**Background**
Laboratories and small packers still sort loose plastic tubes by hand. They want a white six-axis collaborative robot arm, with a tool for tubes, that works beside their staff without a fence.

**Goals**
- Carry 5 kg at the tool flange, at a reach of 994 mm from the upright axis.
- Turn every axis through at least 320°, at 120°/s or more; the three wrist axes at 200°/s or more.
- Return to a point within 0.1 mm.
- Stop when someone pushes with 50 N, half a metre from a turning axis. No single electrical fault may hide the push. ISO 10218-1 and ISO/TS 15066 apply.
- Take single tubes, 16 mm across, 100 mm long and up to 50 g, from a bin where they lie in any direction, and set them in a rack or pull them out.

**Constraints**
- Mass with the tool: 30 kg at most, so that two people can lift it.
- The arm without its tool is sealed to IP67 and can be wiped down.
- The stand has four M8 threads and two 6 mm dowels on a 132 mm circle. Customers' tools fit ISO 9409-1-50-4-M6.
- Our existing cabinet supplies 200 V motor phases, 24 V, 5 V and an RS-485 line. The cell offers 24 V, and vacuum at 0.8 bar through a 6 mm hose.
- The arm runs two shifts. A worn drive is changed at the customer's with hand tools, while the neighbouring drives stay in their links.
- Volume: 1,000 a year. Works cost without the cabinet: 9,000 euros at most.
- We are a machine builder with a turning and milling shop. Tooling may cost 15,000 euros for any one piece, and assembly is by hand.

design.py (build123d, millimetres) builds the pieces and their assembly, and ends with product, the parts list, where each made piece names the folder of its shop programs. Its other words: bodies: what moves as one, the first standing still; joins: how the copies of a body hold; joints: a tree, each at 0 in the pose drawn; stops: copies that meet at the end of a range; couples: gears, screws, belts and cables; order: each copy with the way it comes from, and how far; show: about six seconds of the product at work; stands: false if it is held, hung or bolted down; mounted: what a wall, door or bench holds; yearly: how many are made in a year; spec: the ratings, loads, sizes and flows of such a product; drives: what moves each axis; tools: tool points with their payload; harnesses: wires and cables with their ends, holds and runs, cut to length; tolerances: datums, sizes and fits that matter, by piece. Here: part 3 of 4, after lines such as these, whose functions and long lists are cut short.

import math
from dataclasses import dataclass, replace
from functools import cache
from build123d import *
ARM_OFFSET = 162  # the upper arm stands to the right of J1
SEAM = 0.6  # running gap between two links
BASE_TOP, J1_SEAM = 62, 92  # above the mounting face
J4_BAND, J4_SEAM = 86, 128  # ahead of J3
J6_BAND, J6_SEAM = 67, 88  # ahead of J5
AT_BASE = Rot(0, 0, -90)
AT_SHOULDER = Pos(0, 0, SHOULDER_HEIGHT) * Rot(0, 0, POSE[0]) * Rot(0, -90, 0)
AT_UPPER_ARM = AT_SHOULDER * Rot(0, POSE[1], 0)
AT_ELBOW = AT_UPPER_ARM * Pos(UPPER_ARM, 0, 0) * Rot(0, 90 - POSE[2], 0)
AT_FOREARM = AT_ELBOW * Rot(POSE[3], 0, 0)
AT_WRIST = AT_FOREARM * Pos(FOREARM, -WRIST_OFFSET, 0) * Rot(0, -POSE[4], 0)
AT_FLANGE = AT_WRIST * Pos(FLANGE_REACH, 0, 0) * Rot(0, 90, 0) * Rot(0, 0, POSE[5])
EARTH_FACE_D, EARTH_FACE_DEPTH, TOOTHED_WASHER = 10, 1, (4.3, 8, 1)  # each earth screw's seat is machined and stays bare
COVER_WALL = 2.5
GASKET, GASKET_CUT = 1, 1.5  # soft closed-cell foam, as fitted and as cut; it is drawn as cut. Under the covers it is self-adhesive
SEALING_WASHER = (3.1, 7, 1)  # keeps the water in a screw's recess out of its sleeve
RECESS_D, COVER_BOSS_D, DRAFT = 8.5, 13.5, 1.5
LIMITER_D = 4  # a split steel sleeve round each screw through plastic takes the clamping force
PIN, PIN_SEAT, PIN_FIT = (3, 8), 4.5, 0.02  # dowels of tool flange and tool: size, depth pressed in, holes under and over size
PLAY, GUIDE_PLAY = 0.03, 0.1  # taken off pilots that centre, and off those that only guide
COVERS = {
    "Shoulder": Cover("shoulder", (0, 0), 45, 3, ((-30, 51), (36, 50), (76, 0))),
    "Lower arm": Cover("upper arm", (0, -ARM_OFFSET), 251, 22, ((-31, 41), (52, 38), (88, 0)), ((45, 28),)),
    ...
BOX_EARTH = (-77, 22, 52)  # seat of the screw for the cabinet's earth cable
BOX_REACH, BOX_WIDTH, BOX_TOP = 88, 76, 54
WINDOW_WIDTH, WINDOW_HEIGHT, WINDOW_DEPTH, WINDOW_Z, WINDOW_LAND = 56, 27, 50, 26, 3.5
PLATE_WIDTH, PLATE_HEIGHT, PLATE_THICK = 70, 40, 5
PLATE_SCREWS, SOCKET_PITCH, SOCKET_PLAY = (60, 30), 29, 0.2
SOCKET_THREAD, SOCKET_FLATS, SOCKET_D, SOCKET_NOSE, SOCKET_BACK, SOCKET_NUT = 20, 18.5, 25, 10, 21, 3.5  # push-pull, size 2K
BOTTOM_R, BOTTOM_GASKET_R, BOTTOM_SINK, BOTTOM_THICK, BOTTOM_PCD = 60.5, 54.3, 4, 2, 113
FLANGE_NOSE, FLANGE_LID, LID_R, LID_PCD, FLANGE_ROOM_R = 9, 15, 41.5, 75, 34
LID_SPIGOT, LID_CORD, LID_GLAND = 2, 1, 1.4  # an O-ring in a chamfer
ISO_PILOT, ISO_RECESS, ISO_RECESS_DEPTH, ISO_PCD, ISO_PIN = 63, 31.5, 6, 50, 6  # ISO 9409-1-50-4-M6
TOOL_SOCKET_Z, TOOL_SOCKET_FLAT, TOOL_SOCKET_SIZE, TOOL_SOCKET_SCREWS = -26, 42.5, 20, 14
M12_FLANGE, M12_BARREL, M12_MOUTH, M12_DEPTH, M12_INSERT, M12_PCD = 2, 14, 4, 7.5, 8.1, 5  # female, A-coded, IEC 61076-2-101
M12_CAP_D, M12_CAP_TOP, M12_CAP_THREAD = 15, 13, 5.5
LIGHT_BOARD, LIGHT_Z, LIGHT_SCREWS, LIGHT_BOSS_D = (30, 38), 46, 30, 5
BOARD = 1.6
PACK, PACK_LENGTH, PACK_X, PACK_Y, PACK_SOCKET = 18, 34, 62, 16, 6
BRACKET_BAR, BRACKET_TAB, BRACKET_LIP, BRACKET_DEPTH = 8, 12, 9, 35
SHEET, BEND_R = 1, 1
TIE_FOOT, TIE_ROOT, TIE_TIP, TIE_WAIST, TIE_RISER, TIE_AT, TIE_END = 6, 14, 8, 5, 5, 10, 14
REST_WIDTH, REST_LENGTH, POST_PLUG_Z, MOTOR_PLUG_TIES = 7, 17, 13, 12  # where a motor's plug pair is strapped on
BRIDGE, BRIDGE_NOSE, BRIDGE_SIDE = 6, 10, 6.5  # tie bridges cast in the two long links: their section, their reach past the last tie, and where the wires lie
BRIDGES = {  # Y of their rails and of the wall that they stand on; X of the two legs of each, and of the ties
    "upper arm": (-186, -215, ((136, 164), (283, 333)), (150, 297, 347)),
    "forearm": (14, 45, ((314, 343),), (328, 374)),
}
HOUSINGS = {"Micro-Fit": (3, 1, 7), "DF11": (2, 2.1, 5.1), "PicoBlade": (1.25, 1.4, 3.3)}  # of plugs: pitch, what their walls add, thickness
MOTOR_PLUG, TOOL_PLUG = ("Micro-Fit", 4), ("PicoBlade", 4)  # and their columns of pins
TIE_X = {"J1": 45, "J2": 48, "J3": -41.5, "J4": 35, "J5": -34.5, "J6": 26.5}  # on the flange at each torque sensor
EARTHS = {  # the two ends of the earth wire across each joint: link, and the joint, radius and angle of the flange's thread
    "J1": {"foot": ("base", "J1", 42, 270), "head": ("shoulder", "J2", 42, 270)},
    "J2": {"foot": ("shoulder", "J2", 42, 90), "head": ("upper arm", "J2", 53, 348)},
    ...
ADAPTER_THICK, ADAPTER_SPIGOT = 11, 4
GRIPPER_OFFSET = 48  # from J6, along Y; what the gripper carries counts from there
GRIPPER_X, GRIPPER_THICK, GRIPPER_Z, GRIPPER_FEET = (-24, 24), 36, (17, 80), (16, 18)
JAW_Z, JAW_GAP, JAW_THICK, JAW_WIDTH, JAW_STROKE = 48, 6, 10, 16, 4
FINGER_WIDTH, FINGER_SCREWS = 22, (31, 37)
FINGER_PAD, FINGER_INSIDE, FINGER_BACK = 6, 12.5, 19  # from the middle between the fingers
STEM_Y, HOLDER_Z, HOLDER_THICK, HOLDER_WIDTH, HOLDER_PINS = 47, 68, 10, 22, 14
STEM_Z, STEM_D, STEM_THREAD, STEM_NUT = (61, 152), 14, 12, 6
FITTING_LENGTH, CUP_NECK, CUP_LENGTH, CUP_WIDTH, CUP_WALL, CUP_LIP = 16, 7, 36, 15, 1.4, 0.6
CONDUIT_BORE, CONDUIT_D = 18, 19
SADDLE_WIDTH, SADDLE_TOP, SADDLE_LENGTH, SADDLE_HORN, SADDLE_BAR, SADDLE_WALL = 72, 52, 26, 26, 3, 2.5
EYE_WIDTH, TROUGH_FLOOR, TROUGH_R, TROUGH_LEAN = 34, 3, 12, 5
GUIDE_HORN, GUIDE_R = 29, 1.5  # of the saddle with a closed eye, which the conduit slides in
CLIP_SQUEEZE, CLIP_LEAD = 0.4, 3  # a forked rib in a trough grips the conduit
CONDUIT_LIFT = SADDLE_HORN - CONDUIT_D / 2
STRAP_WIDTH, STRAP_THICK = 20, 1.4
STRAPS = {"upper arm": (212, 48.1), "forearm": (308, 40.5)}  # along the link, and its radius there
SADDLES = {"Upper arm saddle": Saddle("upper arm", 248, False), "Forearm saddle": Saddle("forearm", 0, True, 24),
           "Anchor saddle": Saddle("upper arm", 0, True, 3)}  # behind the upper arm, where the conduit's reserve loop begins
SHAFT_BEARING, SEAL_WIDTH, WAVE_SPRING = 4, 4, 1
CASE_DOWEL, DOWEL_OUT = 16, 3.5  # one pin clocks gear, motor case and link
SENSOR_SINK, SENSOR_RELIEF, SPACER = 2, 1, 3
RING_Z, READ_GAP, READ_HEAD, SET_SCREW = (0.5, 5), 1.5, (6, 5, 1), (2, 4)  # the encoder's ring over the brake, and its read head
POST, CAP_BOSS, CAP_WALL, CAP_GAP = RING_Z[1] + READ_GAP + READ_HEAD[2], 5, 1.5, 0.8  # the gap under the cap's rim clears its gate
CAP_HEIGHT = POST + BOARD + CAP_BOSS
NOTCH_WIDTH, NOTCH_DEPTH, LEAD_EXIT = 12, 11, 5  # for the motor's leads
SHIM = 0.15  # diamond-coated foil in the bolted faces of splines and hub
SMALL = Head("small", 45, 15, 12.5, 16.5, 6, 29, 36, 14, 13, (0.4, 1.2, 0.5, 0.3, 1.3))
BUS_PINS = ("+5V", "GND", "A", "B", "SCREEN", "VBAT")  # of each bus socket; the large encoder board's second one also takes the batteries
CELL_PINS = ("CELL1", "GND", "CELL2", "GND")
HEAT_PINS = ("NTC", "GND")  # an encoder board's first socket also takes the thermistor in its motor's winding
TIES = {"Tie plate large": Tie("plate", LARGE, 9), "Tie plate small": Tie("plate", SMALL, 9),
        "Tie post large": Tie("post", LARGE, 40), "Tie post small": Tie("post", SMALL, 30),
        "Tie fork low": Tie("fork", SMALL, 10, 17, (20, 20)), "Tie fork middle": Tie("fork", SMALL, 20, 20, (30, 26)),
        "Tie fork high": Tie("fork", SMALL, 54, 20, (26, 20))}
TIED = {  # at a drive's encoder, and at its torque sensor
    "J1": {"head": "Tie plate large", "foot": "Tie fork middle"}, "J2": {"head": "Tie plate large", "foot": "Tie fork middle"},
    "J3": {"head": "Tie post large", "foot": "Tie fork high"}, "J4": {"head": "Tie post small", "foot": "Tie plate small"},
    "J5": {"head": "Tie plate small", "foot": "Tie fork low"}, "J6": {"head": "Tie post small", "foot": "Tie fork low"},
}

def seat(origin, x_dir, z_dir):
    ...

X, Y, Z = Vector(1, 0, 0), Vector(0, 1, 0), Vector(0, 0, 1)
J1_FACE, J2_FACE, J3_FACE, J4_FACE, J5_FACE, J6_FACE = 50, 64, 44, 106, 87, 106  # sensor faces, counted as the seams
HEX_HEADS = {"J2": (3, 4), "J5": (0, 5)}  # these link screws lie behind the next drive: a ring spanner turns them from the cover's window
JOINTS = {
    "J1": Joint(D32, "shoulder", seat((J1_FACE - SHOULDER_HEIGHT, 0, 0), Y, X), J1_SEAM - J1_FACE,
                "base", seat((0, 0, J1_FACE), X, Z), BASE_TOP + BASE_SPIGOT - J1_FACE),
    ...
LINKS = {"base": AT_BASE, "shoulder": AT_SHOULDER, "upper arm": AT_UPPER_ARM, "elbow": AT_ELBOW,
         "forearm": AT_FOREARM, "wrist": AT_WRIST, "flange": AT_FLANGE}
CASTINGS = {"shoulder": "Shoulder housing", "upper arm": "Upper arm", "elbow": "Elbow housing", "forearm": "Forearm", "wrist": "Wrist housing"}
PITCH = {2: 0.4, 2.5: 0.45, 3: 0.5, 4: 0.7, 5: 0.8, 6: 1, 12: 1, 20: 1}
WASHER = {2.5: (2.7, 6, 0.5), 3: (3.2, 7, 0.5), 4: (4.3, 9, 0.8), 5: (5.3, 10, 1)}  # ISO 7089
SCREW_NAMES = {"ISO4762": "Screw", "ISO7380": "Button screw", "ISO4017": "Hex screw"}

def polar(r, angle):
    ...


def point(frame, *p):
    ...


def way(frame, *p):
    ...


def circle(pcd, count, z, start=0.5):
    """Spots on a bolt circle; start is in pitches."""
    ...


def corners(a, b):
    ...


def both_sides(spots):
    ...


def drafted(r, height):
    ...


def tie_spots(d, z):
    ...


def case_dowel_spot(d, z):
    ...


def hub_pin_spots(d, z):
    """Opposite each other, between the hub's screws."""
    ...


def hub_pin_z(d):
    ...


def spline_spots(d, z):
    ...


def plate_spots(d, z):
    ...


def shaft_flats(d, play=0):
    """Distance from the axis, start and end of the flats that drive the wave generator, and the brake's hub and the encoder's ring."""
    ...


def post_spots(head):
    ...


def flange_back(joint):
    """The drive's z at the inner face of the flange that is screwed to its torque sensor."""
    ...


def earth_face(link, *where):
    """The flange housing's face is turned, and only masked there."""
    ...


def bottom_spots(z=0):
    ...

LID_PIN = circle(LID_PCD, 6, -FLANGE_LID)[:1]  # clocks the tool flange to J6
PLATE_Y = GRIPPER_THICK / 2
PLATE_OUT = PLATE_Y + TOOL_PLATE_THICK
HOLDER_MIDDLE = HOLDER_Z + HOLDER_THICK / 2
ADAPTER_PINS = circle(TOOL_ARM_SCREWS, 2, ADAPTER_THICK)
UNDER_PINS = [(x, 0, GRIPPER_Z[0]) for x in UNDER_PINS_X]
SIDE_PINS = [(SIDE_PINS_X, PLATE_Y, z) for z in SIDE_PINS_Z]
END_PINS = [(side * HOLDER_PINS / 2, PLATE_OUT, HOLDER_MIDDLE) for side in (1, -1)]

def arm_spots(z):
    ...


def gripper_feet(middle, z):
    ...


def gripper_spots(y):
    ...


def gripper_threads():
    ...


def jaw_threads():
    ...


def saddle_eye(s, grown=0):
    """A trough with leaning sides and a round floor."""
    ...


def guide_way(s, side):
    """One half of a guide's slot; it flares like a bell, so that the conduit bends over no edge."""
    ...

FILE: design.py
def saddle_clip(s):
    """A rib across the trough, with a fork that widens to its mouth; the strap keeps the conduit in it."""
    half, y = (CONDUIT_D - CLIP_SQUEEZE) / 2, s.r + CONDUIT_LIFT
    with BuildPart() as clip:
        with BuildSketch(Plane.XZ.offset(-s.top)):
            Rectangle(2 * EYE_WIDTH, SADDLE_WALL, rotation=s.skew)
        extrude(amount=SADDLE_HORN, taper=-DRAFT)
        extrude(saddle_eye(s, SADDLE_WALL / 2), SADDLE_LENGTH, both=True, mode=Mode.INTERSECT)
        with BuildSketch(Plane.XY.rotated((0, -s.skew, 0))):
            with Locations((0, y)):
                Circle(half)
            Polygon((-half, y), (half, y), (half + CLIP_LEAD / 2, s.top), (-half - CLIP_LEAD / 2, s.top), align=None)
        extrude(amount=SADDLE_LENGTH, both=True, mode=Mode.SUBTRACT)
    return clip.part


def saddle_outside(s):
    with BuildPart() as body:
        for y, width, length in ((s.foot, SADDLE_WIDTH, 2 * drafted(SADDLE_LENGTH / 2, s.top - s.foot)), (s.top, SADDLE_TOP, SADDLE_LENGTH)):
            with BuildSketch(Plane.XZ.offset(-y)):
                Rectangle(width, length)
        loft(ruled=True)
        if s.grips:
            extrude(saddle_eye(s), SADDLE_LENGTH, both=True, mode=Mode.SUBTRACT)
            add(saddle_clip(s))
    return body.part


def saddle_room(s):
    """Between the cheeks: what the eye's wall and the four bars leave free."""
    with BuildPart() as room:
        with BuildSketch():
            with Locations((0, (s.foot + s.top) / 2)):
                Rectangle(SADDLE_WIDTH, s.top - s.foot - 2 * SADDLE_BAR)
            for y, width in ((s.foot, SADDLE_WIDTH), (s.top, SADDLE_TOP)):
                with Locations((0, y)):
                    Rectangle(width - 2 * SADDLE_BAR, 3 * SADDLE_BAR)
            Circle(s.r + STRAP_THICK)
            add(saddle_eye(s, SADDLE_WALL), mode=Mode.SUBTRACT)
        extrude(amount=SADDLE_LENGTH, both=True)
        with BuildSketch(Plane.XZ.offset(-s.top)):
            Rectangle(2 * SADDLE_WIDTH, SADDLE_LENGTH - 2 * SADDLE_WALL)
        extrude(amount=s.top, taper=-DRAFT, mode=Mode.INTERSECT)
    return room.part


@cache
def make_saddle(name):
    """Two cheeks stand on the link. The eye joins them, and so does a bar at each horn and each foot; the bars bridge the strap."""
    s = SADDLES[name]
    with BuildPart() as saddle:
        add(saddle_outside(s))
        add(saddle_room(s), mode=Mode.SUBTRACT)
        Cylinder(s.r, 2 * SADDLE_LENGTH, mode=Mode.SUBTRACT)
        if not s.grips:
            add([guide_way(s, side) for side in (1, -1)], mode=Mode.SUBTRACT)
    return saddle.part


# ================================================================ where each copy goes, on which body, and in what order
places, bodies, joins, order, screws_used, fitted, earth_screws = {}, {link: [] for link in LINKS}, [], [], {}, {}, {}
FLIP = Rot(180, 0, 0)


def put(steps, piece, body, frame, come_from, spots=(Location(),), travel=30):
    """Places copies in a frame, and adds the step that brings them there."""
    names = []
    for spot in spots:
        places.setdefault(piece, []).append(frame * spot)
        names.append(f"{piece}-{len(places[piece])}")
    bodies.setdefault(body, []).extend(names)
    if come_from is None:  # the other part of the unit that was put last
        steps[-1]["put"] += names
    else:
        steps.append({"put": list(names), **({"from": way(frame, *come_from), "travel": travel} if steps else {})})
    return names[0]


def screw_in(steps, m, length, body, frame, spots, come_from, standard="ISO4762"):
    piece = f"{SCREW_NAMES[standard]} M{m}x{length}"
    screws_used[piece] = {"bought": f"{standard} M{m}x{length}"}
    return put(steps, piece, body, frame, come_from, [Plane(spot, z_dir=come_from).location for spot in spots], length + 8)


def screw_on_washers(steps, m, length, body, frame, spots, come_from, standard="ISO4762"):
    screws_used[f"Washer M{m}"] = {"bought": f"ISO7089 M{m}"}
    put(steps, f"Washer M{m}", body, frame, come_from, [Plane(spot, z_dir=come_from).location for spot in spots], length + 8)
    screw_in(steps, m, length, body, frame, [Vector(spot) + come_from * WASHER[m][2] for spot in spots], come_from, standard)


def pin_in(steps, holder, frame, spots, come_from):
    """Presses dowels into a piece of the flange unit or the tool."""
    put(steps, "Dowel {}x{}".format(*PIN), "flange", frame, come_from, [Plane(Vector(spot) - come_from * PIN_SEAT, z_dir=come_from).location for spot in spots], 15)
    joins.extend([pin, holder, "press"] for pin in steps[-1]["put"])


def bring(steps, group, group_steps, frame, come_from, travel):
    steps += [{"group": group, "steps": group_steps}, {"put": ["@" + group], "from": way(frame, *come_from), "travel": travel}]


def wind(steps, piece, body, frame, *held):
    band = put(steps, piece, body, frame, Z)
    steps[-1] = {"put": [band], "in_place": "wound"}
    joins.extend([band, other, "tie"] for other in held)


def frames_of(name):
    """The frames of a drive's case, of its output and of its head."""
    j = JOINTS[name]
    case = LINKS[j.case_link] * j.in_case_link
    return case, LINKS[j.sensor_link] * j.in_sensor_link, case * Pos(0, 0, j.drive.head_z)


def tie_of(name, where):
    return TIES[TIED[name][where]]


def tie_frame(name, where):
    """The bracket on an encoder's cap has its top away from the bore, the one on the flange at a torque sensor toward it."""
    j, (_, output, at_head) = JOINTS[name], frames_of(name)
    if where == "head":
        return at_head * Pos(j.drive.head.posts, 0, CAP_HEIGHT)
    return output * Pos(TIE_X[name], 0, flange_back(j)) * (Rot(0, 180, 0) if TIE_X[name] > 0 else FLIP)


def plug_size(housing, columns):
    pitch, walls, thick = HOUSINGS[housing]
    return round(pitch * columns + walls, 1), thick


def motor_plug_seat(tie):
    """The place on a bracket that a motor's plug pair lies on, with X along its wires; and its width, its height and the bar's width there."""
    row, thick = plug_size(*MOTOR_PLUG)
    if tie.kind == "post":
        return seat((TIE_RISER + SHEET, 0, POST_PLUG_Z), Z, X), (row, thick, tie.root)
    return seat((tie.rest + REST_WIDTH / 2, 0, tie.height - SHEET), Y, -Z), (thick, row, REST_WIDTH)


def build_motor(name, part):
    j, (case, _, head_frame), steps, shaft_steps, board_steps = JOINTS[name], frames_of(name), [], [], []
    d, head, fixed, spinning = j.drive, j.drive.head, j.case_link, f"{name} rotor"

    def fit(piece, body, come_from, z=0, travel=30, into=steps):
        part[piece] = put(into, f"{piece} {d.size}", body, case, come_from, [Pos(0, 0, z)], travel)
        return part[piece]

    def press_bearing(z, side, into):
        joins.append([fit("Shaft bearing inner", spinning, side, z, into=into), shaft, "press"])
        fit("Shaft bearing outer", fixed, None, z, into=into)

    shaft = fit("Rotor shaft", spinning, Z, into=shaft_steps)
    joins.append([fit("Rotor", spinning, Z, travel=60, into=shaft_steps), shaft, "glue"])
    press_bearing(d.room_z - SHAFT_BEARING, -Z, shaft_steps)
    joins.append([fit("Tube seal", spinning, -Z, into=shaft_steps), shaft, "press"])
    motor_case = fit("Motor case", fixed, Z)
    pin = put(steps, f"Dowel {d.dowel[0]}x{CASE_DOWEL}", fixed, case, Z, [Pos(*case_dowel_spot(d, d.seat_z + DOWEL_OUT - CASE_DOWEL))])
    joins.append([pin, motor_case, "press"])
    joins.append([fit("Stator", fixed, Z, travel=45), motor_case, "glue"])
    fit("Wave spring", fixed, Z, travel=45)
    bring(steps, f"{name} rotor", shaft_steps, case, Z, 70)
    joins.append([fit("Shaft seal", fixed, -Z), motor_case, "press"])
    fit("End plate", fixed, Z)
    press_bearing(d.rear_z, Z, steps)
    joins.append([fit("Brake hub", spinning, Z), shaft, "press"])
    fit("Brake", fixed, Z)
    fit("Brake disc", spinning, None)
    joins.append([fit("Dust seal", fixed, Z), part["Brake"], "press"])
    screw_in(steps, 2.5, d.brake[2], fixed, case, plate_spots(d, d.head_z - 3), Z)
    fit("Encoder ring", spinning, Z)
    put(steps, "Set screw", spinning, head_frame, X, [seat((shaft_flats(d, PLAY)[1][0] + SET_SCREW[1], 0, sum(RING_Z) / 2), Y, X)], 12)
    part["Encoder board"] = put(board_steps, f"Encoder board {head.name}", fixed, head_frame, Z, [Pos(0, 0, POST)])
    joins.append([put(board_steps, "Read head", fixed, head_frame, -Z, [Pos(-head.track_r, 0, POST)]), part["Encoder board"], "solder"])
    bring(steps, f"{name} encoder", board_steps, case, Z, 20)
    put(steps, f"Encoder cap {head.name}", fixed, head_frame, Z)
    put(steps, "Cap sleeve", fixed, head_frame, Z, [Pos(x, y, POST + BOARD) for x, y in post_spots(head)])
    part["head"] = put(steps, TIED[name]["head"], fixed, tie_frame(name, "head"), Z)
    screw_in(steps, 2.5, 12, fixed, head_frame, [(x, y, CAP_HEIGHT + SHEET) for x, y in post_spots(head) if x > 0], Z)
    screw_on_washers(steps, 2.5, 12, fixed, head_frame, [(x, y, CAP_HEIGHT) for x, y in post_spots(head) if x < 0], Z)
    joins.append([fit("Wave generator", spinning, -Z), shaft, "glue"])
    joins.append([fit("Retaining ring", spinning, -Z), shaft, "snap"])
    return steps

def mount_drive(name, into):
    """Builds and wires a drive on the bench, and screws it into its link.
    The two splines are meshed first; the wave generator goes in last, turned slowly with the brake released."""
    j, (case, output, _), steps, hub_steps, ring_steps, part = JOINTS[name], frames_of(name), [], [], [], fitted.setdefault(name, {})
    d, head, fixed, driven = j.drive, j.drive.head, j.case_link, j.sensor_link

    def fit(piece, body, come_from, z=0, travel=30, into=steps):
        part[piece] = put(into, f"{piece} {d.size}", body, case if body == fixed else output, come_from, [Pos(0, 0, z)], travel)
        return part[piece]

    fit("Gear case", fixed, Z)
    fit("Outer shim", fixed, -Z)
    fit("Output bearing outer", fixed, -Z)
    fit("Output bearing inner", driven, None)
    hub = fit("Output hub", driven, Z, into=hub_steps)
    fit("Inner shim", driven, -Z, into=hub_steps)
    bring(steps, f"{name} hub", hub_steps, output, Z, 60)
    cap = fit("Bearing cap", fixed, -Z)
    joins.append([fit("Output seal", fixed, -Z), cap, "press"])
    fit("Hub shim", driven, -Z, d.bearing_z)
    clamp_ring = fit("Clamp ring", driven, -Z, into=ring_steps)
    put(ring_steps, "Dowel {}x{}".format(*d.hub_pins[1:]), driven, output, Z, [Pos(spot) for spot in hub_pin_spots(d, hub_pin_z(d))])
    joins.extend([pin, clamp_ring, "press"] for pin in ring_steps[-1]["put"])
    bring(steps, f"{name} clamp ring", ring_steps, output, -Z, 30)
    fit("Hub shim", driven, -Z, d.sensor[1])
    sensor = fit("Torque sensor", driven, -Z)
    screw_in(steps, *d.hub[1:], driven, output, circle(d.hub[0], d.count, SENSOR_RELIEF + d.hub[1]), -Z)
    pin = put(steps, "Dowel {}x{}".format(*d.dowel), driven, output, -Z, [Pos(d.link[0] / 2, 0, -0.4 * d.dowel[1])])
    foil = fit("Gauge foil", driven, -Z)
    board_z = SENSOR_RELIEF - SPACER
    put(steps, "Board spacer", driven, output, -Z, [Pos(p) for p in circle(2 * head.amplifier_r, 2, board_z, 0)])
    part["Sensor board"] = put(steps, f"Sensor board {head.name}", driven, output, -Z, [Pos(0, 0, board_z) * Rot(0, 180, 0)])
    screw_in(steps, 2, 8, driven, output, circle(2 * head.amplifier_r, 2, board_z - BOARD, 0), -Z)
    joins.extend([[pin, sensor, "press"], [foil, sensor, "glue"], [foil, part["Sensor board"], "solder"]])
    fit("Cup shim", driven, Z, d.cup_z - SHIM)
    fit("Flexspline", driven, Z)
    screw_in(steps, *d.cup_screws[1:], driven, output, circle(d.cup_screws[0], d.count, d.cup_z + d.cup[4], 0), Z)
    fit("Spline shim", fixed, Z, d.wave_z - SHIM)
    fit("Circular spline", fixed, Z)
    screw_in(steps, *d.spline[3:], fixed, case, spline_spots(d, d.motor_z), Z)
    joins.append([fit("Cable tube", driven, Z, travel=60), hub, "glue"])
    fit("Case O-ring", fixed, Z)
    bring(steps, f"{name} motor", build_motor(name, part), case, Z, 90)
    screw_in(steps, 3, d.tie_screw, fixed, case, tie_spots(d, d.sensor[1] + 1), -Z)
    for z, side in zip(d.tube_z, (-Z, Z)):
        part["Tube bush"] = put(steps, f"Tube bush {d.size}", driven, output, side, [seat((0, 0, z), X, side)])
        joins.append([part["Tube bush"], part["Cable tube"], "press"])
    at_plug = tie_frame(name, "head") * motor_plug_seat(tie_of(name, "head"))[0]
    for side in (1, -1):
        wind(steps, f"Plug tie {tie_of(name, 'head').kind}", fixed, at_plug * Pos(side * MOTOR_PLUG_TIES / 2, 0), part["head"])
    bring(into, f"{name} drive", steps, case, -Z, 150)
    screw_in(into, *d.mount[1:3], fixed, case, circle(d.mount[0], d.count, d.sensor[1] + 1), -Z)


def seal_seam(name, steps, holder):
    j = JOINTS[name]
    z = J1_SEAM - SEAM - J1_FACE if name == "J1" else j.sensor_mouth
    joins.append([put(steps, f"Seam seal {j.drive.size}", j.sensor_link, frames_of(name)[1], Z, [Pos(0, 0, z)]), holder, "press"])


def earth_frame(link, *where):
    face = earth_face(link, *where)
    return LINKS[link] * Plane(Vector(face.spots[0]) + face.into * face.depth, z_dir=-face.into).location


def earth(spot):
    """The screw clamps a ring terminal on a toothed washer; the terminal is given no thickness"""
    put(order, "Toothed washer", spot[0], earth_frame(*spot), Z, travel=12)
    earth_screws[spot] = screw_in(order, 4, 6 if spot[0] == "flange" else 8, spot[0], earth_frame(*spot), [(0, 0, TOOTHED_WASHER[2])], Z, "ISO7380")


def close_joint(name):
    """Screws a link to a torque sensor, from inside, and earths it; on a casting the heads bear on washers."""
    j, hexagons = JOINTS[name], HEX_HEADS.get(name, ())
    fasten, spots = screw_in if j.sensor_link == "flange" else screw_on_washers, circle(j.drive.link[0], j.drive.count, -j.drive.link[3])
    for standard in ("ISO4762", "ISO4017")[:1 + bool(hexagons)]:
        own = [spot for k, spot in enumerate(spots) if (k in hexagons) == (standard == "ISO4017")]
        fasten(order, *j.drive.link[1:3], j.sensor_link, frames_of(name)[1], own, -Z, standard)
    earth(EARTHS[name]["foot"])


def start_link(link, piece):
    steps = []
    return steps, put(steps, piece, link, LINKS[link], Z)


# The upper arm lies in the fixture, and the arm grows from both its ends.
put(order, "Upper arm", "upper arm", AT_UPPER_ARM, Z)
mount_drive("J2", order)
mount_drive("J3", order)

aside, housing = start_link("shoulder", "Shoulder housing")
seal_seam("J2", aside, housing)
bring(order, "shoulder", aside, AT_SHOULDER, Y, 40)
close_joint("J2")
mount_drive("J1", order)

aside, housing = start_link("base", "Base")
joins.append([put(aside, "Base band", "base", AT_BASE, Z, [Pos(0, 0, BASE_TOP)]), housing, "glue"])
seal_seam("J1", aside, "Base band-1")
bring(order, "base", aside, AT_BASE, -Z, 60)
close_joint("J1")
AT_CONNECTORS = AT_BASE * seat((-BOX_REACH, 0, WINDOW_Z), Y, -X)
AT_SOCKET = {kind: AT_CONNECTORS * Pos(side * SOCKET_PITCH / 2, 0) for kind, side in (("power", 1), ("signal", -1))}
put(order, "Connector gasket", "base", AT_CONNECTORS, Z, [Pos(0, 0, -GASKET)])
aside = []
put(aside, "Connector plate", "base", AT_CONNECTORS, Z)
for kind, at_socket in AT_SOCKET.items():
    put(aside, f"{kind.capitalize()} socket", "base", at_socket, -Z)
    socket_nut = put(aside, "Socket nut", "base", at_socket, Z, [Pos(0, 0, PLATE_THICK)])
bring(order, "sockets", aside, AT_CONNECTORS, Z, 30)
screw_in(order, 4, 12, "base", AT_CONNECTORS, [(x, y, PLATE_THICK) for x, y in corners(*PLATE_SCREWS)], Z)
screw_on_washers(order, 4, 6, "base", AT_BASE, [BOX_EARTH], Z, "ISO7380")

aside, housing = start_link("elbow", "Elbow housing")
joins.append([put(aside, "Elbow band", "elbow", AT_ELBOW, X, [seat((J4_BAND, 0, 0), Y, X)], 50), housing, "glue"])
seal_seam("J3", aside, housing)
seal_seam("J4", aside, housing)
bring(order, "elbow", aside, AT_ELBOW, Y, 40)
close_joint("J3")

aside, housing = start_link("forearm", "Forearm")
mount_drive("J4", aside)
mount_drive("J5", aside)
bring(order, "forearm", aside, AT_FOREARM, X, 40)
close_joint("J4")

aside, housing = start_link("wrist", "Wrist housing")
joins.append([put(aside, "Wrist band", "wrist", AT_WRIST, X, [seat((J6_BAND, 0, 0), Y, X)]), housing, "glue"])
seal_seam("J5", aside, housing)
bring(order, "wrist", aside, AT_WRIST, -Y, 40)
close_joint("J5")
mount_drive("J6", order)

aside, housing = start_link("flange", "Flange housing")
seal_seam("J6", aside, housing)
pin_in(aside, housing, AT_FLANGE, LID_PIN, Z)
AT_TOOL_SOCKET = [AT_FLANGE * seat((0, side * TOOL_SOCKET_FLAT, TOOL_SOCKET_Z), X, Y * side) for side in (1, -1)]
for at_socket in AT_TOOL_SOCKET:
    put(aside, "Tool socket", "flange", at_socket, Z)
    screw_in(aside, 2.5, 6, "flange", at_socket, [(x, y, M12_FLANGE) for x, y in corners(TOOL_SOCKET_SCREWS, TOOL_SOCKET_SCREWS)], Z, "ISO7380")
    put(aside, "Socket cap", "flange", at_socket, Z)
bring(order, "flange", aside, AT_FLANGE, Z, 40)
close_joint("J6")

for spot in (spot for ends in EARTHS.values() for where, spot in ends.items() if where != "foot"):
    earth(spot)
for name, j in JOINTS.items():
    fitted[name]["foot"] = put(order, TIED[name]["foot"], j.sensor_link, tie_frame(name, "foot"), Z, travel=10 if tie_of(name, "foot").kind == "fork" else 80)
    screw_in(order, 2.5, 6, j.sensor_link, tie_frame(name, "foot"), [(0, y, SHEET) for y in (SMALL.posts, -SMALL.posts)], Z)

AT_COVER = {name: LINKS[cover.link] * cover.frame for name, cover in COVERS.items()}
aside = []
bracket = put(aside, "Battery bracket", "upper arm", AT_COVER["Lower arm"], Z)
for side in (1, -1):
    at_pack = AT_COVER["Lower arm"] * Pos(PACK_X, side * PACK_Y, PACK_LENGTH - BRACKET_DEPTH)
    pack = put(aside, "Battery pack", "upper arm", at_pack, -X)
    wind(aside, "Cable tie", "upper arm", at_pack * Pos(0, 0, -PACK_LENGTH / 2), pack, bracket)
bring(order, "batteries", aside, AT_COVER["Lower arm"], Z, 50)
last_inside = screw_in(order, 3, 6, "upper arm", AT_COVER["Lower arm"], [(u, v, SHEET) for u, v in both_sides(COVERS["Lower arm"].lugs)], Z, "ISO7380")
before_covers = len(order)

for name, cover in COVERS.items():
    joins.append([put(order, f"{name} gasket", cover.link, AT_COVER[name], Z), f"{CASTINGS[cover.link]}-1", "glue"])
    if name == "Shoulder":
        aside = []
        shell = put(aside, "Shoulder cover", cover.link, AT_COVER[name], Z)
        joins.append([put(aside, "Status lens", cover.link, AT_COVER[name], Z), shell, "glue"])
        put(aside, "Light board", cover.link, AT_COVER[name], -Z, [Pos(0, 0, LIGHT_Z)], 60)
        put(aside, "Tapping screw", cover.link, AT_COVER[name], -Z, [Pos(p) * FLIP for p in circle(LIGHT_SCREWS, 2, LIGHT_Z)], 60)
        bring(order, "shoulder cover", aside, AT_COVER[name], Z, 50)
    else:
        put(order, f"{name} cover", cover.link, AT_COVER[name], Z, travel=50)
    put(order, "Cover sleeve", cover.link, AT_COVER[name], Z, [Pos(spot) for spot in both_sides(cover.screws)])
    put(order, "Sealing washer", cover.link, AT_COVER[name], Z, [Pos(u, v, GASKET + COVER_WALL) for u, v in both_sides(cover.screws)])
    screw_in(order, 3, 10, cover.link, AT_COVER[name], [(u, v, GASKET + COVER_WALL + SEALING_WASHER[2]) for u, v in both_sides(cover.screws)], Z)

BOTTOM_Z = BOTTOM_SINK - BOTTOM_THICK
put(order, "Bottom gasket", "base", AT_BASE, -Z, [Pos(0, 0, BOTTOM_SINK + GASKET - GASKET_CUT)])
put(order, "Bottom plate", "base", AT_BASE, -Z, [Pos(0, 0, BOTTOM_Z)])
screw_in(order, 3, 8, "base", AT_BASE, bottom_spots(BOTTOM_Z), -Z, "ISO7380")
put(order, "Flange O-ring", "flange", AT_FLANGE, Z)
put(order, "Tool flange", "flange", AT_FLANGE, Z)
screw_in(order, 3, 8, "flange", AT_FLANGE, circle(LID_PCD, 6, -FLANGE_NOSE - 3.2, 0), Z)

aside = []
adapter = put(aside, "Tool adapter", "flange", AT_FLANGE, Z)
joins.append([put(aside, "Dowel 6x12", "flange", AT_FLANGE, -Z, [Pos(*circle(ISO_PCD, 1, -5, 5 / 8))]), adapter, "press"])
pin_in(aside, adapter, AT_FLANGE, ADAPTER_PINS, Z)
bring(order, "adapter", aside, AT_FLANGE, Z, 20)
screw_in(order, 6, 12, "flange", AT_FLANGE, circle(ISO_PCD, 4, ADAPTER_THICK - 6.5, 0), Z)
AT_GRIPPER = AT_FLANGE * Pos(0, GRIPPER_OFFSET, 0)
AT_STEM = AT_GRIPPER * Pos(0, STEM_Y, 0)
AT_JAW = {"front jaw": AT_GRIPPER * Pos(0, 0, JAW_Z), "rear jaw": AT_GRIPPER * Pos(0, 0, JAW_Z) * FLIP}
aside = []
put(aside, "Gripper", "flange", AT_GRIPPER, Z)
for jaw, at_jaw in AT_JAW.items():
    put(aside, "Gripper jaw", jaw, at_jaw, None)
for jaw, at_jaw in AT_JAW.items():
    put(aside, "Finger", jaw, at_jaw, Z)
    screw_in(aside, 3, 8, jaw, at_jaw, [(x, 0, FINGER_BACK) for x in FINGER_SCREWS], Z, "ISO7380")
pinned = []
pin_in(pinned, put(pinned, "Tool arm", "flange", AT_FLANGE, -Z), AT_GRIPPER, UNDER_PINS, Z)
bring(aside, "tool arm", pinned, AT_FLANGE, -Z, 20)
screw_in(aside, 4, 12, "flange", AT_GRIPPER, gripper_feet(0, ADAPTER_THICK), -Z)
bring(order, "gripper", aside, AT_FLANGE, Z, 20)
screw_in(order, 4, 12, "flange", AT_FLANGE, arm_spots(GRIPPER_Z[0]), Z)
aside = []
pin_in(aside, put(aside, "Stem holder", "flange", AT_GRIPPER, Y), AT_GRIPPER, END_PINS, -Y)
pinned = []
pin_in(pinned, put(pinned, "Tool plate", "flange", AT_GRIPPER, -Y), AT_GRIPPER, SIDE_PINS, -Y)
bring(aside, "tool plate", pinned, AT_GRIPPER, -Y, 20)
screw_in(aside, 4, 10, "flange", AT_GRIPPER, [(0, PLATE_Y + 4.2, HOLDER_MIDDLE)], -Y)
bring(order, "stem holder", aside, AT_GRIPPER, Y, 20)
screw_in(order, 3, 12, "flange", AT_GRIPPER, gripper_spots(PLATE_OUT), Y, "ISO7380")
screws_used["Button screw M3x12"]["finish"] = "stainless steel"
aside = []
put(aside, "Suction stem", "flange", AT_STEM, Z)
put(aside, "Stem nut", "flange", AT_STEM, -Z, [Pos(0, 0, HOLDER_Z + HOLDER_THICK)])
put(aside, "Cup stud", "flange", AT_STEM, Z, [Pos(0, 0, STEM_Z[1])])
put(aside, "Suction cup", "flange", AT_STEM, None, [Pos(0, 0, STEM_Z[1])])
bring(order, "stem", aside, AT_STEM, Z, 30)
put(order, "Stem nut", "flange", AT_STEM, -Z, [Pos(0, 0, HOLDER_Z - STEM_NUT)], 15)
put(order, "Push-in fitting", "flange", AT_STEM, -Z, [Pos(0, 0, STEM_Z[0]) * FLIP], 10)
put(order, "Fitting collar", "flange", AT_STEM, None, [Pos(0, 0, STEM_Z[0]) * FLIP])

AT_STRAP = {link: LINKS[link] * Pos(x, -ARM_OFFSET * (link == "upper arm"), 0) * seat((0, 0, 0), Y, X) for link, (x, _) in STRAPS.items()}
AT_SADDLE = {name: AT_STRAP[s.link] * Rot(0, 0, s.turn) for name, s in SADDLES.items()}
for link, at_strap in AT_STRAP.items():
    saddles = [put(order, name, link, AT_SADDLE[name], Y) for name, s in SADDLES.items() if s.link == link]
    wind(order, f"{link.capitalize()} strap", link, at_strap, f"{link.capitalize()}-1", *saddles)


# ================================================================ wiring
# The controller stands in a cabinet of its own; its two cables end at the sockets in the base, and each of its outputs has a fuse or a current limit.
#   Power socket   six servo amplifiers, 200 V, three phases each: J1 and J2 2 A (peak 4 A), J3 1.2 A (2 A), J4 and J5 0.6 A (1 A), J6 0.3 A (0.7 A)
#   Earth          from the power socket and the screw on the base; a wire of its own bridges each joint, under 0.05 ohm to the flange; the drives' cases earth
#                  the stators; a wire from the power socket's shell earths it, and through the nickel-plated connector plate the signal socket's
#   Signal socket  six brake outputs, 24 V 0.15 to 0.35 A, each on its own pair, so that one axis can be released alone;
#                  5 V 0.4 A on a trunk from plug pair to plug pair, where each board taps it; only J6's sensor board is fed through its encoder board;
#                  an RS-485 line of two screened cores through the six encoder and six sensor boards in turn, terminated at J6's sensor board;
#                  24 V 20 mA and two open-collector outputs to the status light; 24 V 0.5 A and two switching lines to each tool socket
#   Batteries      3 V, joined by diodes on J2's encoder board, so that either can be changed: they run the six turn counters while the controller is off
#   Heat           each encoder board reports the thermistor in its motor's winding, and the controller stops the arm at 120 C;
#                  each torque channel reports its converter's temperature, by which the controller corrects its zero
#   Contact stop   on a touch, felt by either channel of a torque sensor, the servos ramp down within the gears' peak torque, back off and hold; the brakes stay open
#   Emergency stop on the pendant's button, or two channels that differ or fall silent, the servos ramp down likewise; then the 200 V and the brake outputs are cut.
#                  Only a loss of power or of position drops the brakes at speed; each is sized to stop its own axis within its gear's peak torque
#   Tool           vacuum hose and gripper cable (24 V 0.8 A) come from the cell, outside the arm in one conduit
# All wires are fine-stranded for torsion, lie loose in the bores, and are insulated for 600 V. Each drive has a harness of its own, which is
# threaded and given its housings on the bench, and comes out with it; the harnesses part at plug pairs under the covers. Each pair is strapped to a
# bracket, or tied to a cast bridge on both sides. The signal pairs have the latching housings for DF11 contacts (DF51), laid as DF11
WIRE = "PTFE flex 600 V"
BUS_CORE = {"kind": "1x0.05 screened robot cable, PTFE 600 V", "d": 0.9}  # with a spiral screen, for 2000 degrees a metre; the two screens end in one pigtail
EARTH_WIRES = {"J1": "AWG16", "J2": "AWG16", "J3": "AWG18", "J4": "AWG16", "J5": "AWG18", "J6": "AWG18"}  # thinner where the twist is tighter
MOTOR_WIRES = {"J1": ("AWG22", 2), "J2": ("AWG22", 2), "J3": ("AWG24", 1.2), "J4": ("AWG26", 0.6), "J5": ("AWG26", 0.6), "J6": ("AWG26", 0.3)}
TRUNK, TRUNK_WIRE = BUS_PINS[:2], "AWG24"  # a board's tap is spliced to it under shrink tube just behind the contact, and laid to the same pin
BRAKE_AMPS, BOARD_AMPS = {"J1": 0.35, "J2": 0.35, "J3": 0.3, "J4": 0.2, "J5": 0.2, "J6": 0.15}, 0.065
PHASES, BRAKE = {"U": "brown", "V": "black", "W": "grey"}, {"BRAKE+": "violet", "BRAKE-": "blue"}
CORES = {"A": "white", "B": "blue", "SCREEN": "grey"}
LIGHT = {"+24V": "orange", "GREEN": "green", "RED": "red"}
TOOL_IO = {"PLUS": ("brown", 0.5), "IOA": ("white", 0.05), "MINUS": ("blue", 0.5), "IOB": ("black", 0.05)}
WIRES = {  # net: size, colour, amps
    **{phase + name[1]: (size, colour, amps) for name, (size, amps) in MOTOR_WIRES.items() for phase, colour in PHASES.items()},
    **{net + name[1]: ("AWG28", colour, amps) for name, amps in BRAKE_AMPS.items() for net, colour in BRAKE.items()},
    **{f"{net}{n}": ("AWG28", *rest) for n in (1, 2) for net, rest in TOOL_IO.items()},
    **{net: ("AWG28", colour, 0.02) for net, colour in LIGHT.items()},
    **{net: ("AWG26", colour, round(BOARD_AMPS * len(JOINTS), 2)) for net, colour in (("+5V", "red"), ("GND", "black"))},
    **dict.fromkeys(("VBAT", "CELL1", "CELL2", "NTC"), ("AWG28", "pink", 0.001)),
    "PE": ("AWG18", "green-yellow", 0),
}
BUNDLE_R = {"J1": 3.9, "J2": 3.6, "J3": 3, "J4": 3, "J5": 2.5, "J6": 2.2}
# Free lengths: through the joint's bore, then from the ties to the motor's plug, into and out of the encoder board and the sensor board,
# and to the earth screws at head and foot.
LEADS = {"J1": (235, 28, (70, 45), (57, 68), (112, 78)), "J2": (235, 28, (70, 45), (57, 70), (108, 78)), "J3": (282, 34, (64, 74), (110, 82), (120, 95)),
         "J4": (201, 24, (60, 50), (37, 73), (100, 45)), "J5": (178, 28, (38, 63), (52, 36), (88, 56)), "J6": (194, 24, (52, 57), (45,), (118, 56))}
MOTOR_LEADS = {"J1": (50, 35), "J2": (50, 35), "J3": (55, 42), "J4": (50, 34), "J5": (45, 33), "J6": (50, 33)}  # free lengths of motor and brake
EARTH_TURNS = {"J1": (150, 160), "J2": (90, -160), "J3": (90, 110), "J4": (-90, -110), "J5": (90, 110), "J6": (90, 180)}  # of the rings at head and foot, from the radius
EARTH_LOOP = ((1, 7, 2), (3, 16, -4), (18, 15, -12), (33, 16, -17))  # the thickest earth wires go round their fork's riser
EARTH_SIDES = {("J1", "foot"): -1, ("J2", "foot"): 1}


@dataclass(frozen=True)
class Coupling:
    """A power and a signal plug pair. They lie along X on their frame's XY plane, mirrored in XZ."""
    link: str
    frame: Location
    at: tuple
    heading: Vector  # toward the tool
    before: tuple  # from the tie of the drive before, or from the socket: free lengths, where it is led, and its ties on a bridge
    behind: tuple  # from the tie of the next drive
    fork: str = ""  # that they are strapped to


def fork_top(name):
    return tie_frame(name, "foot") * Pos(0, 0, tie_of(name, "foot").height)


def on_fork(name, heading, before, behind):
    return Coupling(JOINTS[name].sensor_link, fork_top(name), tie_of(name, "foot").plugs, heading, before, behind, fitted[name]["foot"])


def on_bridge(link, before, behind):
    """Midway between the last two ties on a link's bridge; Z points to the wall."""
    y, wall, _, ties = BRIDGES[link]
    return Coupling(link, LINKS[link] * seat(Y * y, X, Y * (wall - y)), (sum(ties[-2:]) / 2, BRIDGE_SIDE), X, before, behind)


COUPLINGS = {  # ahead of each drive
    "J1": on_fork("J1", -X, (88,), (50, (4, 8, 4), (8, 22, 4))),
    "J2": on_fork("J2", -X, (122, (36, 12, 78), (42, 26, 60), (46, 26, 14)), (50, (4, 8, 4), (8, 22, 4))),
    "J3": on_bridge("upper arm", (135, (55, 3, 16), (80, 5, 2), "tie 1", 148, "tie 2", 20), (46, "tie 3", 20)),
    "J4": on_fork("J3", X, (40, (4, 6, 3), (7, 17, 3)), (115, (122, 4, 16), (100, 12, 8))),
    "J5": on_bridge("forearm", (90, (258, 4, 12), "tie 1", 18), (46, "tie 2", 18)),
    "J6": on_fork("J5", X, (35, (4, 6, 3), (5, 17, 3)), (104, (10, 20, 58), (28, 30, 35), (35, 27, 10))),
}
SIDES, COUPLING_HOUSINGS = {"power": 1, "signal": -1}, {"power": "Micro-Fit", "signal": "DF11"}


def end(copy, by, frame, at, out, row=Y, **more):
    return {"on": copy, "by": by, "at": point(frame, *at), "out": way(frame, *out), "row": way(frame, *row), **more}


def inline(by, mates, body, frame, at, out, row, **more):
    """One half of a plug pair."""
    return {"by": by, "mates": mates, "body": body, "at": point(frame, *at), "out": way(frame, *out), "row": way(frame, *row), "after": last_inside, **more}


def led(frame, *spots):
    return [point(frame, *spot) for spot in spots]


def own_nets(name):
    return [net + name[1] for net in (*PHASES, *BRAKE)]


def tool_nets(n):
    return [f"{net}{n}" for net in TOOL_IO]


def nets_into(name):
    """The nets, pin by pin, of the power and the signal plug ahead of a drive."""
    phases, brakes = ([net + other[1] for other in JOINTS if other >= name for net in nets] for nets in (PHASES, BRAKE))
    bus = [*BUS_PINS[:-1], *LIGHT] if name == "J1" else BUS_PINS
    return {"power": phases, "signal": [*bus, *brakes, *tool_nets(1), *tool_nets(2)]}


def coupling_plug(name, kind):
    return COUPLING_HOUSINGS[kind], math.ceil(len(nets_into(name)[kind]) / 2)


def coupling_seat(name, kind):
    pair = COUPLINGS[name]
    return pair.frame * Pos(pair.at[0], SIDES[kind] * pair.at[1])


def tool_plug_seat(side):
    x, y = tie_of("J6", "foot").plugs
    return fork_top("J6") * Pos(x, side * y)


TOOL_SIDES = {1: -1, 2: 1}  # of each tool socket's plug on its fork
strapping = []
for name, pair in COUPLINGS.items():
    for kind in SIDES if pair.fork else ():
        wind(strapping, f"Plug tie {name} {kind}", pair.link, coupling_seat(name, kind), pair.fork)
for side in TOOL_SIDES.values():
    wind(strapping, "Plug tie tool", "flange", tool_plug_seat(side), fitted["J6"]["foot"])
order[before_covers:before_covers] = strapping


class Harness:
    """Gathers ends with the nets on their pins, the runs to them, and the wires between them."""

    def __init__(self, name, after):
        self.nets, self.entry = {}, {"name": name, "after": after, "ends": {}, "holds": {}, "runs": [], "wires": [], "cables": []}

    def end(self, key, fitting, nets, *route, **cover):
        self.nets[key], self.entry["ends"][key] = list(nets), fitting
        self.entry["runs"] += [{"via": [*route, key], **cover}] * bool(route)

    def wire(self, net, start, finish, size=None):
        usual, colour, amps = WIRES[net]
        self.entry["wires"].append([net, start, finish, f"{size or usual} {WIRE} {colour}", amps])

    def connect(self, start, finish, nets):
        pins = {net: [str(self.nets[key].index(net) + 1) for key in (start, finish)] for net in nets if net in self.nets[start] and net in self.nets[finish]}
        for net, (a, b) in pins.items():
            if net not in CORES:
                self.wire(net, f"{start}.{a}", f"{finish}.{b}")
            elif net != "SCREEN":
                self.entry["cables"].append({**BUS_CORE, "from": start, "to": finish, "cores": [[core, *pins[core], CORES[core], 0.04] for core in (net, "SCREEN")]})

    def lace(self, pair, kind, tie):
        """Ties the power or the signal wires to a bridge; their two ties lie side by side."""
        x = BRIDGES[pair.link][-1][int(tie[-1]) - 1]
        x += SIDES[kind] * math.copysign(2, x - pair.at[0])
        self.entry["holds"][f"{kind} {tie}"] = {"tie": f"{CASTINGS[pair.link]}-1", "at": point(pair.frame, x, SIDES[kind] * (BRIDGE_SIDE - 1), 0),
                                               "along": way(pair.frame, *X), "after": last_inside}
        return f"{kind} {tie}"

    def coupling(self, name, kind, flow, start, mate, **more):
        """A half of the plug pair ahead of a drive."""
        pair, plug, sign, route = COUPLINGS[name], coupling_plug(name, kind), 1 if flow == "in" else -1, []
        for step in pair.behind if flow == "in" else pair.before:
            if isinstance(step, tuple):
                step = point(pair.frame, step[0], SIDES[kind] * step[1], step[2])
            route.append(self.lace(pair, kind, step) if isinstance(step, str) else step)
        half = inline("{} 2x{}".format(*plug), f"{mate}.{kind} {'out' if flow == 'in' else 'in'}", pair.link, coupling_seat(name, kind),
                      (0, 0, plug_size(*plug)[1] / 2 if pair.fork else 0), pair.heading * sign, Y if pair.fork else Z, **more)
        self.end(f"{kind} {flow}", half, nets_into(name)[kind], start, *route, **({"cover": "braid"} if flow == "out" and not pair.fork else {}))


def earth_ring(spot, turn, **more):
    """Its wire leaves at that angle to the radius."""
    link, name, _, angle = spot
    frame = frames_of(name)[JOINTS[name].case_link != link]
    return {**end(earth_screws[spot], "ring M4", earth_frame(*spot), (0, 0, TOOTHED_WASHER[2]), X, Z, after=earth_screws[spot], **more),
            "out": way(frame, *polar(1, angle + turn))}


def motor_plug(name, mates, sign, **more):
    place, (width, height, _) = motor_plug_seat(tie_of(name, "head"))
    return inline("{} 2x{}".format(*MOTOR_PLUG), mates, JOINTS[name].case_link, tie_frame(name, "head") * place, (0, 0, height / 2), X * sign, Y if width > height else Z,
                  after=fitted[name]["Tube bush"], keyed="label", **more)


def motor_harness(name):
    """The leads of motor, thermistor and brake end in one plug on the bracket over the encoder's cap, inside the outline that passes the link's flange.
    The stator's leads are laid in the notch before the brake closes it; their contacts go into the housing last."""
    d, part, case = JOINTS[name].drive, fitted[name], frames_of(name)[0]
    h, nets = Harness(f"{name} motor", part["End plate"]), own_nets(name)
    h.end("plug", motor_plug(name, f"{name}.motor", -1, fitted_in_place=True), [*nets, *HEAT_PINS])
    for unit, z, own, length in zip(("Stator", "Brake"), (d.plate_z + 3, d.head_z - 4), ([*nets[:3], *HEAT_PINS], nets[3:]), MOTOR_LEADS[name]):
        leads = end(part[unit], "lead", case, (d.motor_r - LEAD_EXIT, 0, z), X, pitch=1.4, after=part["Tube bush" if unit == "Brake" else "End plate"])
        h.end(unit, leads, own, "plug", length, *led(case, (d.motor_r + 3, -5, z + 2)))
        h.connect(unit, "plug", own)
    return h.entry


def drive_harness(name):
    k, j, part, (case, output, at_head) = list(JOINTS).index(name), JOINTS[name], fitted[name], frames_of(name)
    d, head, bench, onward = j.drive, j.drive.head, part["Tube bush"], f"J{k + 2}"
    h, (through, to_motor, to_encoder, to_sensor, to_earths) = Harness(name, bench), LEADS[name]
    first, second = ("head", "foot") if j.case_link == list(LINKS)[k] else ("foot", "head")
    for where, after in (("head", bench), ("foot", last_inside)):
        tie, frame = tie_of(name, where), tie_frame(name, where)
        h.entry["holds"][where] = {"tie": part[where], "at": point(frame, tie.at, 0, tie.height + BUNDLE_R[name]), "along": way(frame, *X), "after": after}
    over, under = CAP_HEIGHT + tie_of(name, "head").height, flange_back(j) - tie_of(name, "foot").height
    h.entry["runs"].append(["foot", through, *led(case, (0, 0, under + 13), (0, 0, d.motor_z)), *led(at_head, (0, 0, over - 13), (8, 0, over + 2)), "head"])

    for kind in SIDES:
        h.coupling(name, kind, "in", first, f"J{k}" if k else f"Base {kind}", fitted_in_place=first == "foot")
        if onward in COUPLINGS:
            h.coupling(onward, kind, "out", second, onward, fitted_in_place=second == "foot")
            h.connect(f"{kind} in", f"{kind} out", [net for net in nets_into(onward)[kind] if net not in BUS_PINS])
    for n, side in TOOL_SIDES.items() if name == "J6" else ():
        h.end(f"tool {n}", tool_plug(side, f"Tool socket {n}.plug", -X, fitted_in_place=True), tool_nets(n), "foot", 35, *led(fork_top(name), (4, 10 * side, 2)))
        h.connect("signal in", f"tool {n}", tool_nets(n))
    h.end("motor", motor_plug(name, f"{name} motor.plug", 1), own_nets(name), "head", to_motor)
    for kind in SIDES:
        h.connect(f"{kind} in", "motor", own_nets(name))

    boards, previous = {"head": ("Encoder", to_encoder), "foot": ("Sensor", to_sensor)}, "signal in"
    trunk = TRUNK if onward in COUPLINGS else ()
    for where in (first, second):
        board, lengths = boards[where]
        for flow, ref, length in zip(("in", "out"), ("J1", "J2"), lengths):
            h.end(f"{board} {flow}", {"board": part[f"{board} board"], "ref": ref, "after": bench, "fitted_in_place": where == "foot", "keyed": "same pins"}, BUS_PINS, where, length)
        h.connect(previous, f"{board} in", [net for net in BUS_PINS if where == first or net not in trunk])
        previous = f"{board} out"
    if onward in COUPLINGS:
        h.connect(previous, "signal out", BUS_PINS)
    for pin, net in enumerate(trunk, 1):
        h.wire(net, f"signal in.{pin}", f"signal out.{pin}", TRUNK_WIRE)
    for pin, net in enumerate(HEAT_PINS, 1):
        h.wire(net, f"motor.{len(own_nets(name)) + pin}", f"Encoder in.{len(BUS_PINS) + pin}")

    for where, length, turn in zip(("head", "foot"), to_earths, EARTH_TURNS[name]):
        start = "power tie 1" if (name, where) == ("J4", "head") else where
        side = EARTH_SIDES.get((name, where))
        loop = led(fork_top(name), *((x, side * y, z) for x, y, z in EARTH_LOOP)) if side else ()
        h.end(f"{where} earth", earth_ring(EARTHS[name][where], turn, fitted_in_place=where == "foot"), ["PE"], start, length, *loop)
    h.wire("PE", "head earth.1", "foot earth.1", EARTH_WIRES[name])

    if name == "J1":
        h.end("light", {"board": "Light board-1", "ref": "J1"}, LIGHT, "head", 115)
        h.connect("signal in", "light", LIGHT)
    for n, side in ((1, 1), (2, -1)) * (name == "J2"):
        mouth = (PACK_X - PACK / 2, side * PACK_Y, PACK_LENGTH - BRACKET_DEPTH - PACK_SOCKET)
        h.end(f"battery {n}", end(f"Battery pack-{n}", "JST PH 2", AT_COVER["Lower arm"], mouth, -X, after=last_inside, keyed="label"), (), "head", 32)
        for pin in (1, 2):
            place = 2 * (n - 1) + pin
            h.wire(CELL_PINS[place - 1], f"battery {n}.{pin}", f"Encoder out.{len(BUS_PINS) + place}")
    return h.entry


def base_harness(kind):
    """A socket's wires are soldered on the bench, and go in through the window with its plate."""
    h, nets = Harness(f"Base {kind}", socket_nut), nets_into("J1")[kind]
    h.end("socket", end(f"{kind.capitalize()} socket-1", "solder", AT_SOCKET[kind], (0, 0, -SOCKET_BACK), -Z, X, pitch=0.5), ["PE"] * (kind == "power") + nets)
    h.coupling("J1", kind, "out", "socket", "J1")
    h.connect("socket", f"{kind} out", nets)
    if kind == "power":
        h.end("earth", earth_ring(EARTHS["Base sockets"]["pin"], 150), ["PE"], "socket", 70)
        h.wire("PE", "socket.1", "earth.1", MOTOR_WIRES["J1"][0])
        h.end("shell earth", earth_ring(EARTHS["Base sockets"]["shell"], 180), ["PE"], "socket", 62)
        h.wire("PE", f"socket.{len(nets) + 2}", "shell earth.1", "AWG18")  # from the tag on its shell
    return h.entry


def tool_plug(side, mates, out, **more):
    return inline("{} {}".format(*TOOL_PLUG), mates, "flange", tool_plug_seat(side), (0, 0, plug_size(*TOOL_PLUG)[1] / 2), out, Y, **more)


def tool_socket_harness(n):
    h, at_socket = Harness(f"Tool socket {n}", last_inside), AT_TOOL_SOCKET[n - 1]
    h.end("socket", end(f"Tool socket-{n}", "lead", at_socket, (0, 0, -7), -Z, pitch=1.5), tool_nets(n))
    h.end("plug", tool_plug(TOOL_SIDES[n], f"J6.tool {n}", X), tool_nets(n), "socket", 22)
    h.connect("socket", "plug", tool_nets(n))
    return h.entry


def clipped(name):
    at_clip = AT_SADDLE[name] * Pos(0, SADDLES[name].r + CONDUIT_LIFT, 0) * Rot(0, -SADDLES[name].skew, 0)
    return {"by": f"{name}-1", "at": point(at_clip, 0, 0, 0), "along": way(at_clip, *Z)}


# The conduit has the slack for the whole range of all six axes. J1 and J2 take theirs from the bight behind the base, J5 and J6 from the bow
# in front of the wrist. J3 and J4 draw theirs through the upper arm saddle from a reserve loop, which springs open again and so takes it back.
CELL_END, BASE_LOOP = [-56, 72, 2], [[-20, 130, 110], [-30, 270, 170], [-50, 280, 280], [-50, 70, 290]]  # behind the shoulder
RESERVE_LOOP = [[-175, 20, 475], [-185, 105, 500], [-180, 175, 420], [-140, 140, 320], [-95, 30, 290], [-85, -50, 330]]
THROUGH_GUIDE = led(AT_SADDLE["Upper arm saddle"], *((0, SADDLES["Upper arm saddle"].r + GUIDE_HORN / 2, side * SADDLE_LENGTH / 2) for side in (-1, 1)))
ELBOW_LOOP = [[-55, -75, 425], [10, -80, 440], [80, -95, 455], [140, -145, 490], [150, -215, 525], [130, -275, 520]]
WRIST_LOOP = [[55, -400, 465], [0, -465, 455], [-50, -530, 440], [-65, -590, 400], [-40, -605, 340], [-15, -555, 290]]
harnesses = [
    *map(base_harness, SIDES), *map(drive_harness, JOINTS), *map(motor_harness, JOINTS), *map(tool_socket_harness, (1, 2)),
    {"name": "Tool",
     "ends": {"cell": {"by": "open", "at": CELL_END, "out": [0.45, 0.55, 1]},
              "cup": end("Fitting collar-1", "fitting", AT_STEM, (0, 0, STEM_Z[0] - FITTING_LENGTH), -Z),
              "gripper": end("Gripper-1", "lead", AT_GRIPPER, (GRIPPER_X[0], 10, GRIPPER_Z[1] - 8), -X)},
     "holds": {"anchor": clipped("Anchor saddle"), "forearm": clipped("Forearm saddle"),
               "mouth": {"at": point(AT_FLANGE, -12, 82, -19), "along": way(AT_FLANGE, -0.28, -0.15, 1), "body": "flange"}},  # it hangs free on hose and cable
     "runs": [{"via": ["cell", 850, *BASE_LOOP, "anchor", 1250, *RESERVE_LOOP, *THROUGH_GUIDE, *ELBOW_LOOP, "forearm", 530, *WRIST_LOOP, "mouth"],
               "cover": f"clear sleeve {CONDUIT_BORE}"},
              ["mouth", 70, "cup"], ["mouth", 120, *led(AT_FLANGE, (-42, 68, 45)), "gripper"]],
     "cables": [{"kind": "green PU hose 6x4", "d": 6, "from": "cell", "to": "cup"},
                {"kind": "white 4x0.14 robot cable", "d": 4, "from": "cell", "to": "gripper", "amps": 0.8}]},
]

# ================================================================ list of pieces
def threads_of(*all_holes):
    return [{"male": False, "d": h.d, "pitch": PITCH[h.d], "from": list(spot), "to": list(Vector(spot) + h.into * h.depth)}
            for h in all_holes for spot in h.spots]


def stud(d, pitch, z0, z1, male=True):
    return {"male": male, "d": d, "pitch": pitch, "from": [0, 0, z0], "to": [0, 0, z1]}


def made(material, finish, *names):
    return {name: {"folder": name.lower().replace(" ", "_"), "material": material, "finish": finish} for name in names}


def bought(name, material, finish, grams=None, threads=None):
    return {"bought": name, "material": material, "finish": finish, **({"grams": round(grams, 1)} if grams else {}), **({"threads": threads} if threads else {})}


ALLOY, CAST, WHITE, BLACK = "aluminium 6061-T6", "aluminium A356", "#eeeeec", "black anodised"
SOCKET_STUD = stud(SOCKET_THREAD, PITCH[SOCKET_THREAD], SOCKET_NOSE, 1)
pieces = {
    **made(CAST, f"{WHITE} paint", *CASTINGS.values()),
    **made(CAST, "black paint", "Base"),
    **made("PC-ABS V0", f"{WHITE} plastic", *(f"{name} cover" for name in COVERS)),
    **made("foam", "black foam", *(f"{name} gasket" for name in (*COVERS, "Bottom", "Connector"))),  # closed-cell silicone
    **made(ALLOY, "#4ea52a paint", "Base band", "Elbow band", "Wrist band"),
    **made(ALLOY, BLACK, "Flange housing", "Tool flange", "Tool adapter", "Tool arm", "Tool plate", "Stem holder", "Suction stem", "Finger"),
    **made(ALLOY, "nickel", "Connector plate"),
    **made("aluminium 5052-H32", BLACK, "Bottom plate"),
    **made("PC", "#7fe0b0 plastic", "Status lens"),
    **made("FR4", "green plastic", "Light board", "Encoder board large", "Encoder board small", "Sensor board large", "Sensor board small"),
    **made("PC-ABS V0", "black plastic", "Encoder cap large", "Encoder cap small"),
    **made("structural steel S355", "black paint", "Battery bracket", *TIES),
    **made("PA6", "black plastic", *SADDLES),
    **screws_used,
    **{f"Dowel {size}": {"bought": f"ISO2338 {size}"} for size in ("3x8", "3x12", "3x16", "4x10", "4x14", "4x16", "5x10", "5x16", "6x12")},
    "Set screw": {"bought": "ISO4026 M{}x{}".format(*SET_SCREW)},
    "Sealing washer": bought("bonded sealing washer for M3, stainless steel with NBR", "stainless steel 304", "stainless steel"),
    "Toothed washer": bought("toothed lock washer DIN 6797 A 4.3", "spring steel", "zinc steel"),
    "Cover sleeve": bought(f"split compression limiter for M3, {LIMITER_D} x {GASKET + COVER_WALL}", "steel", "zinc steel"),
    "Cap sleeve": bought(f"split compression limiter for M2.5, {LIMITER_D} x {CAP_BOSS}", "steel", "zinc steel"),
    "Read head": bought("reflective read head for an absolute encoder ring, 20 bit, SPI, 3.3 V 25 mA", "epoxy", "black plastic", 0.1),
    "Tapping screw": {"bought": "TAPPING 2.2x6.5"},
    "Stem nut": {"bought": "ISO4035 M12x1"},  # with this fine thread it is sold as ISO 8675
    "Board spacer": bought("spacer sleeve 2.2 x 4 x 3", "brass", "nickel", 0.2),
    "Battery pack": bought("lithium battery pack 3 V CR17335 with fuse and JST PH socket", "lithium cell", "black plastic", 20),
    "Power socket": bought("push-pull panel socket 2K with seal, 19 poles, 250 V 5 A, M20 x 1, solder cups, earth tag on the shell", "brass", "nickel", 40, [SOCKET_STUD]),
    "Signal socket": bought("push-pull panel socket 2K with seal, 32 poles, 50 V 1.5 A, M20 x 1, solder cups", "brass", "nickel", 40, [SOCKET_STUD]),
    "Socket nut": bought("round nut M20 x 1 with two flats", "brass", "nickel", 5, [stud(SOCKET_THREAD, PITCH[SOCKET_THREAD], 0, SOCKET_NUT, False)]),
    "Cable tie": {**bought("cable tie 3.6 x 100", "PA6", "black plastic", 0.4), "flexible": True},
    **{tie: {**bought("cable tie 2.5 x 100", "PA6", "black plastic", 0.2), "flexible": True} for tie in places if tie.startswith("Plug tie")},
    "Flange O-ring": bought(f"O-ring {2 * FLANGE_ROOM_R} x {LID_CORD}", "rubber NBR", "black rubber", 0.2),
    "Tool socket": bought("female flange socket M12 A with seal and leads, 4 poles, 30 V 1 A", "zinc", "black paint", 14, [stud(12, 1, M12_MOUTH, M12_MOUTH - M12_DEPTH, False)]),
    "Socket cap": bought("screw plug for a female M12 socket", "brass", "nickel", 6, [stud(12, 1, M12_MOUTH - M12_CAP_THREAD, M12_MOUTH)]),
    "Push-in fitting": bought("push-in fitting M5 for 6 mm hose", "brass", "nickel", 6, [stud(5, 0.8, 0, -4)]),
    "Fitting collar": bought("push-in fitting M5 for 6 mm hose", "acetal (POM)", "#2a7fc8 plastic", 0.4),
    "Cup stud": bought(f"oval vacuum cup {CUP_LENGTH} x {CUP_WIDTH}, M5 male", "aluminium", "aluminium", 2, [stud(5, 0.8, 0, -5)]),
    "Suction cup": bought(f"oval vacuum cup {CUP_LENGTH} x {CUP_WIDTH}, M5 male", "silicone", "#14a05a rubber", 2),
    "Gripper": bought("parallel servo gripper 24 V 0.8 A, rack and pinion, 40 N", "aluminium", BLACK, 260, threads_of(*gripper_threads())),
    "Gripper jaw": bought("parallel servo gripper 24 V 0.8 A, rack and pinion, 40 N", "steel", "bright steel", 14, threads_of(jaw_threads())),
    "Upper arm strap": bought("hook and loop strap 20 x 450", "fabric", "#dcdcdc fabric", 7),
    "Forearm strap": bought("hook and loop strap 20 x 350", "fabric", "#dcdcdc fabric", 5),
}
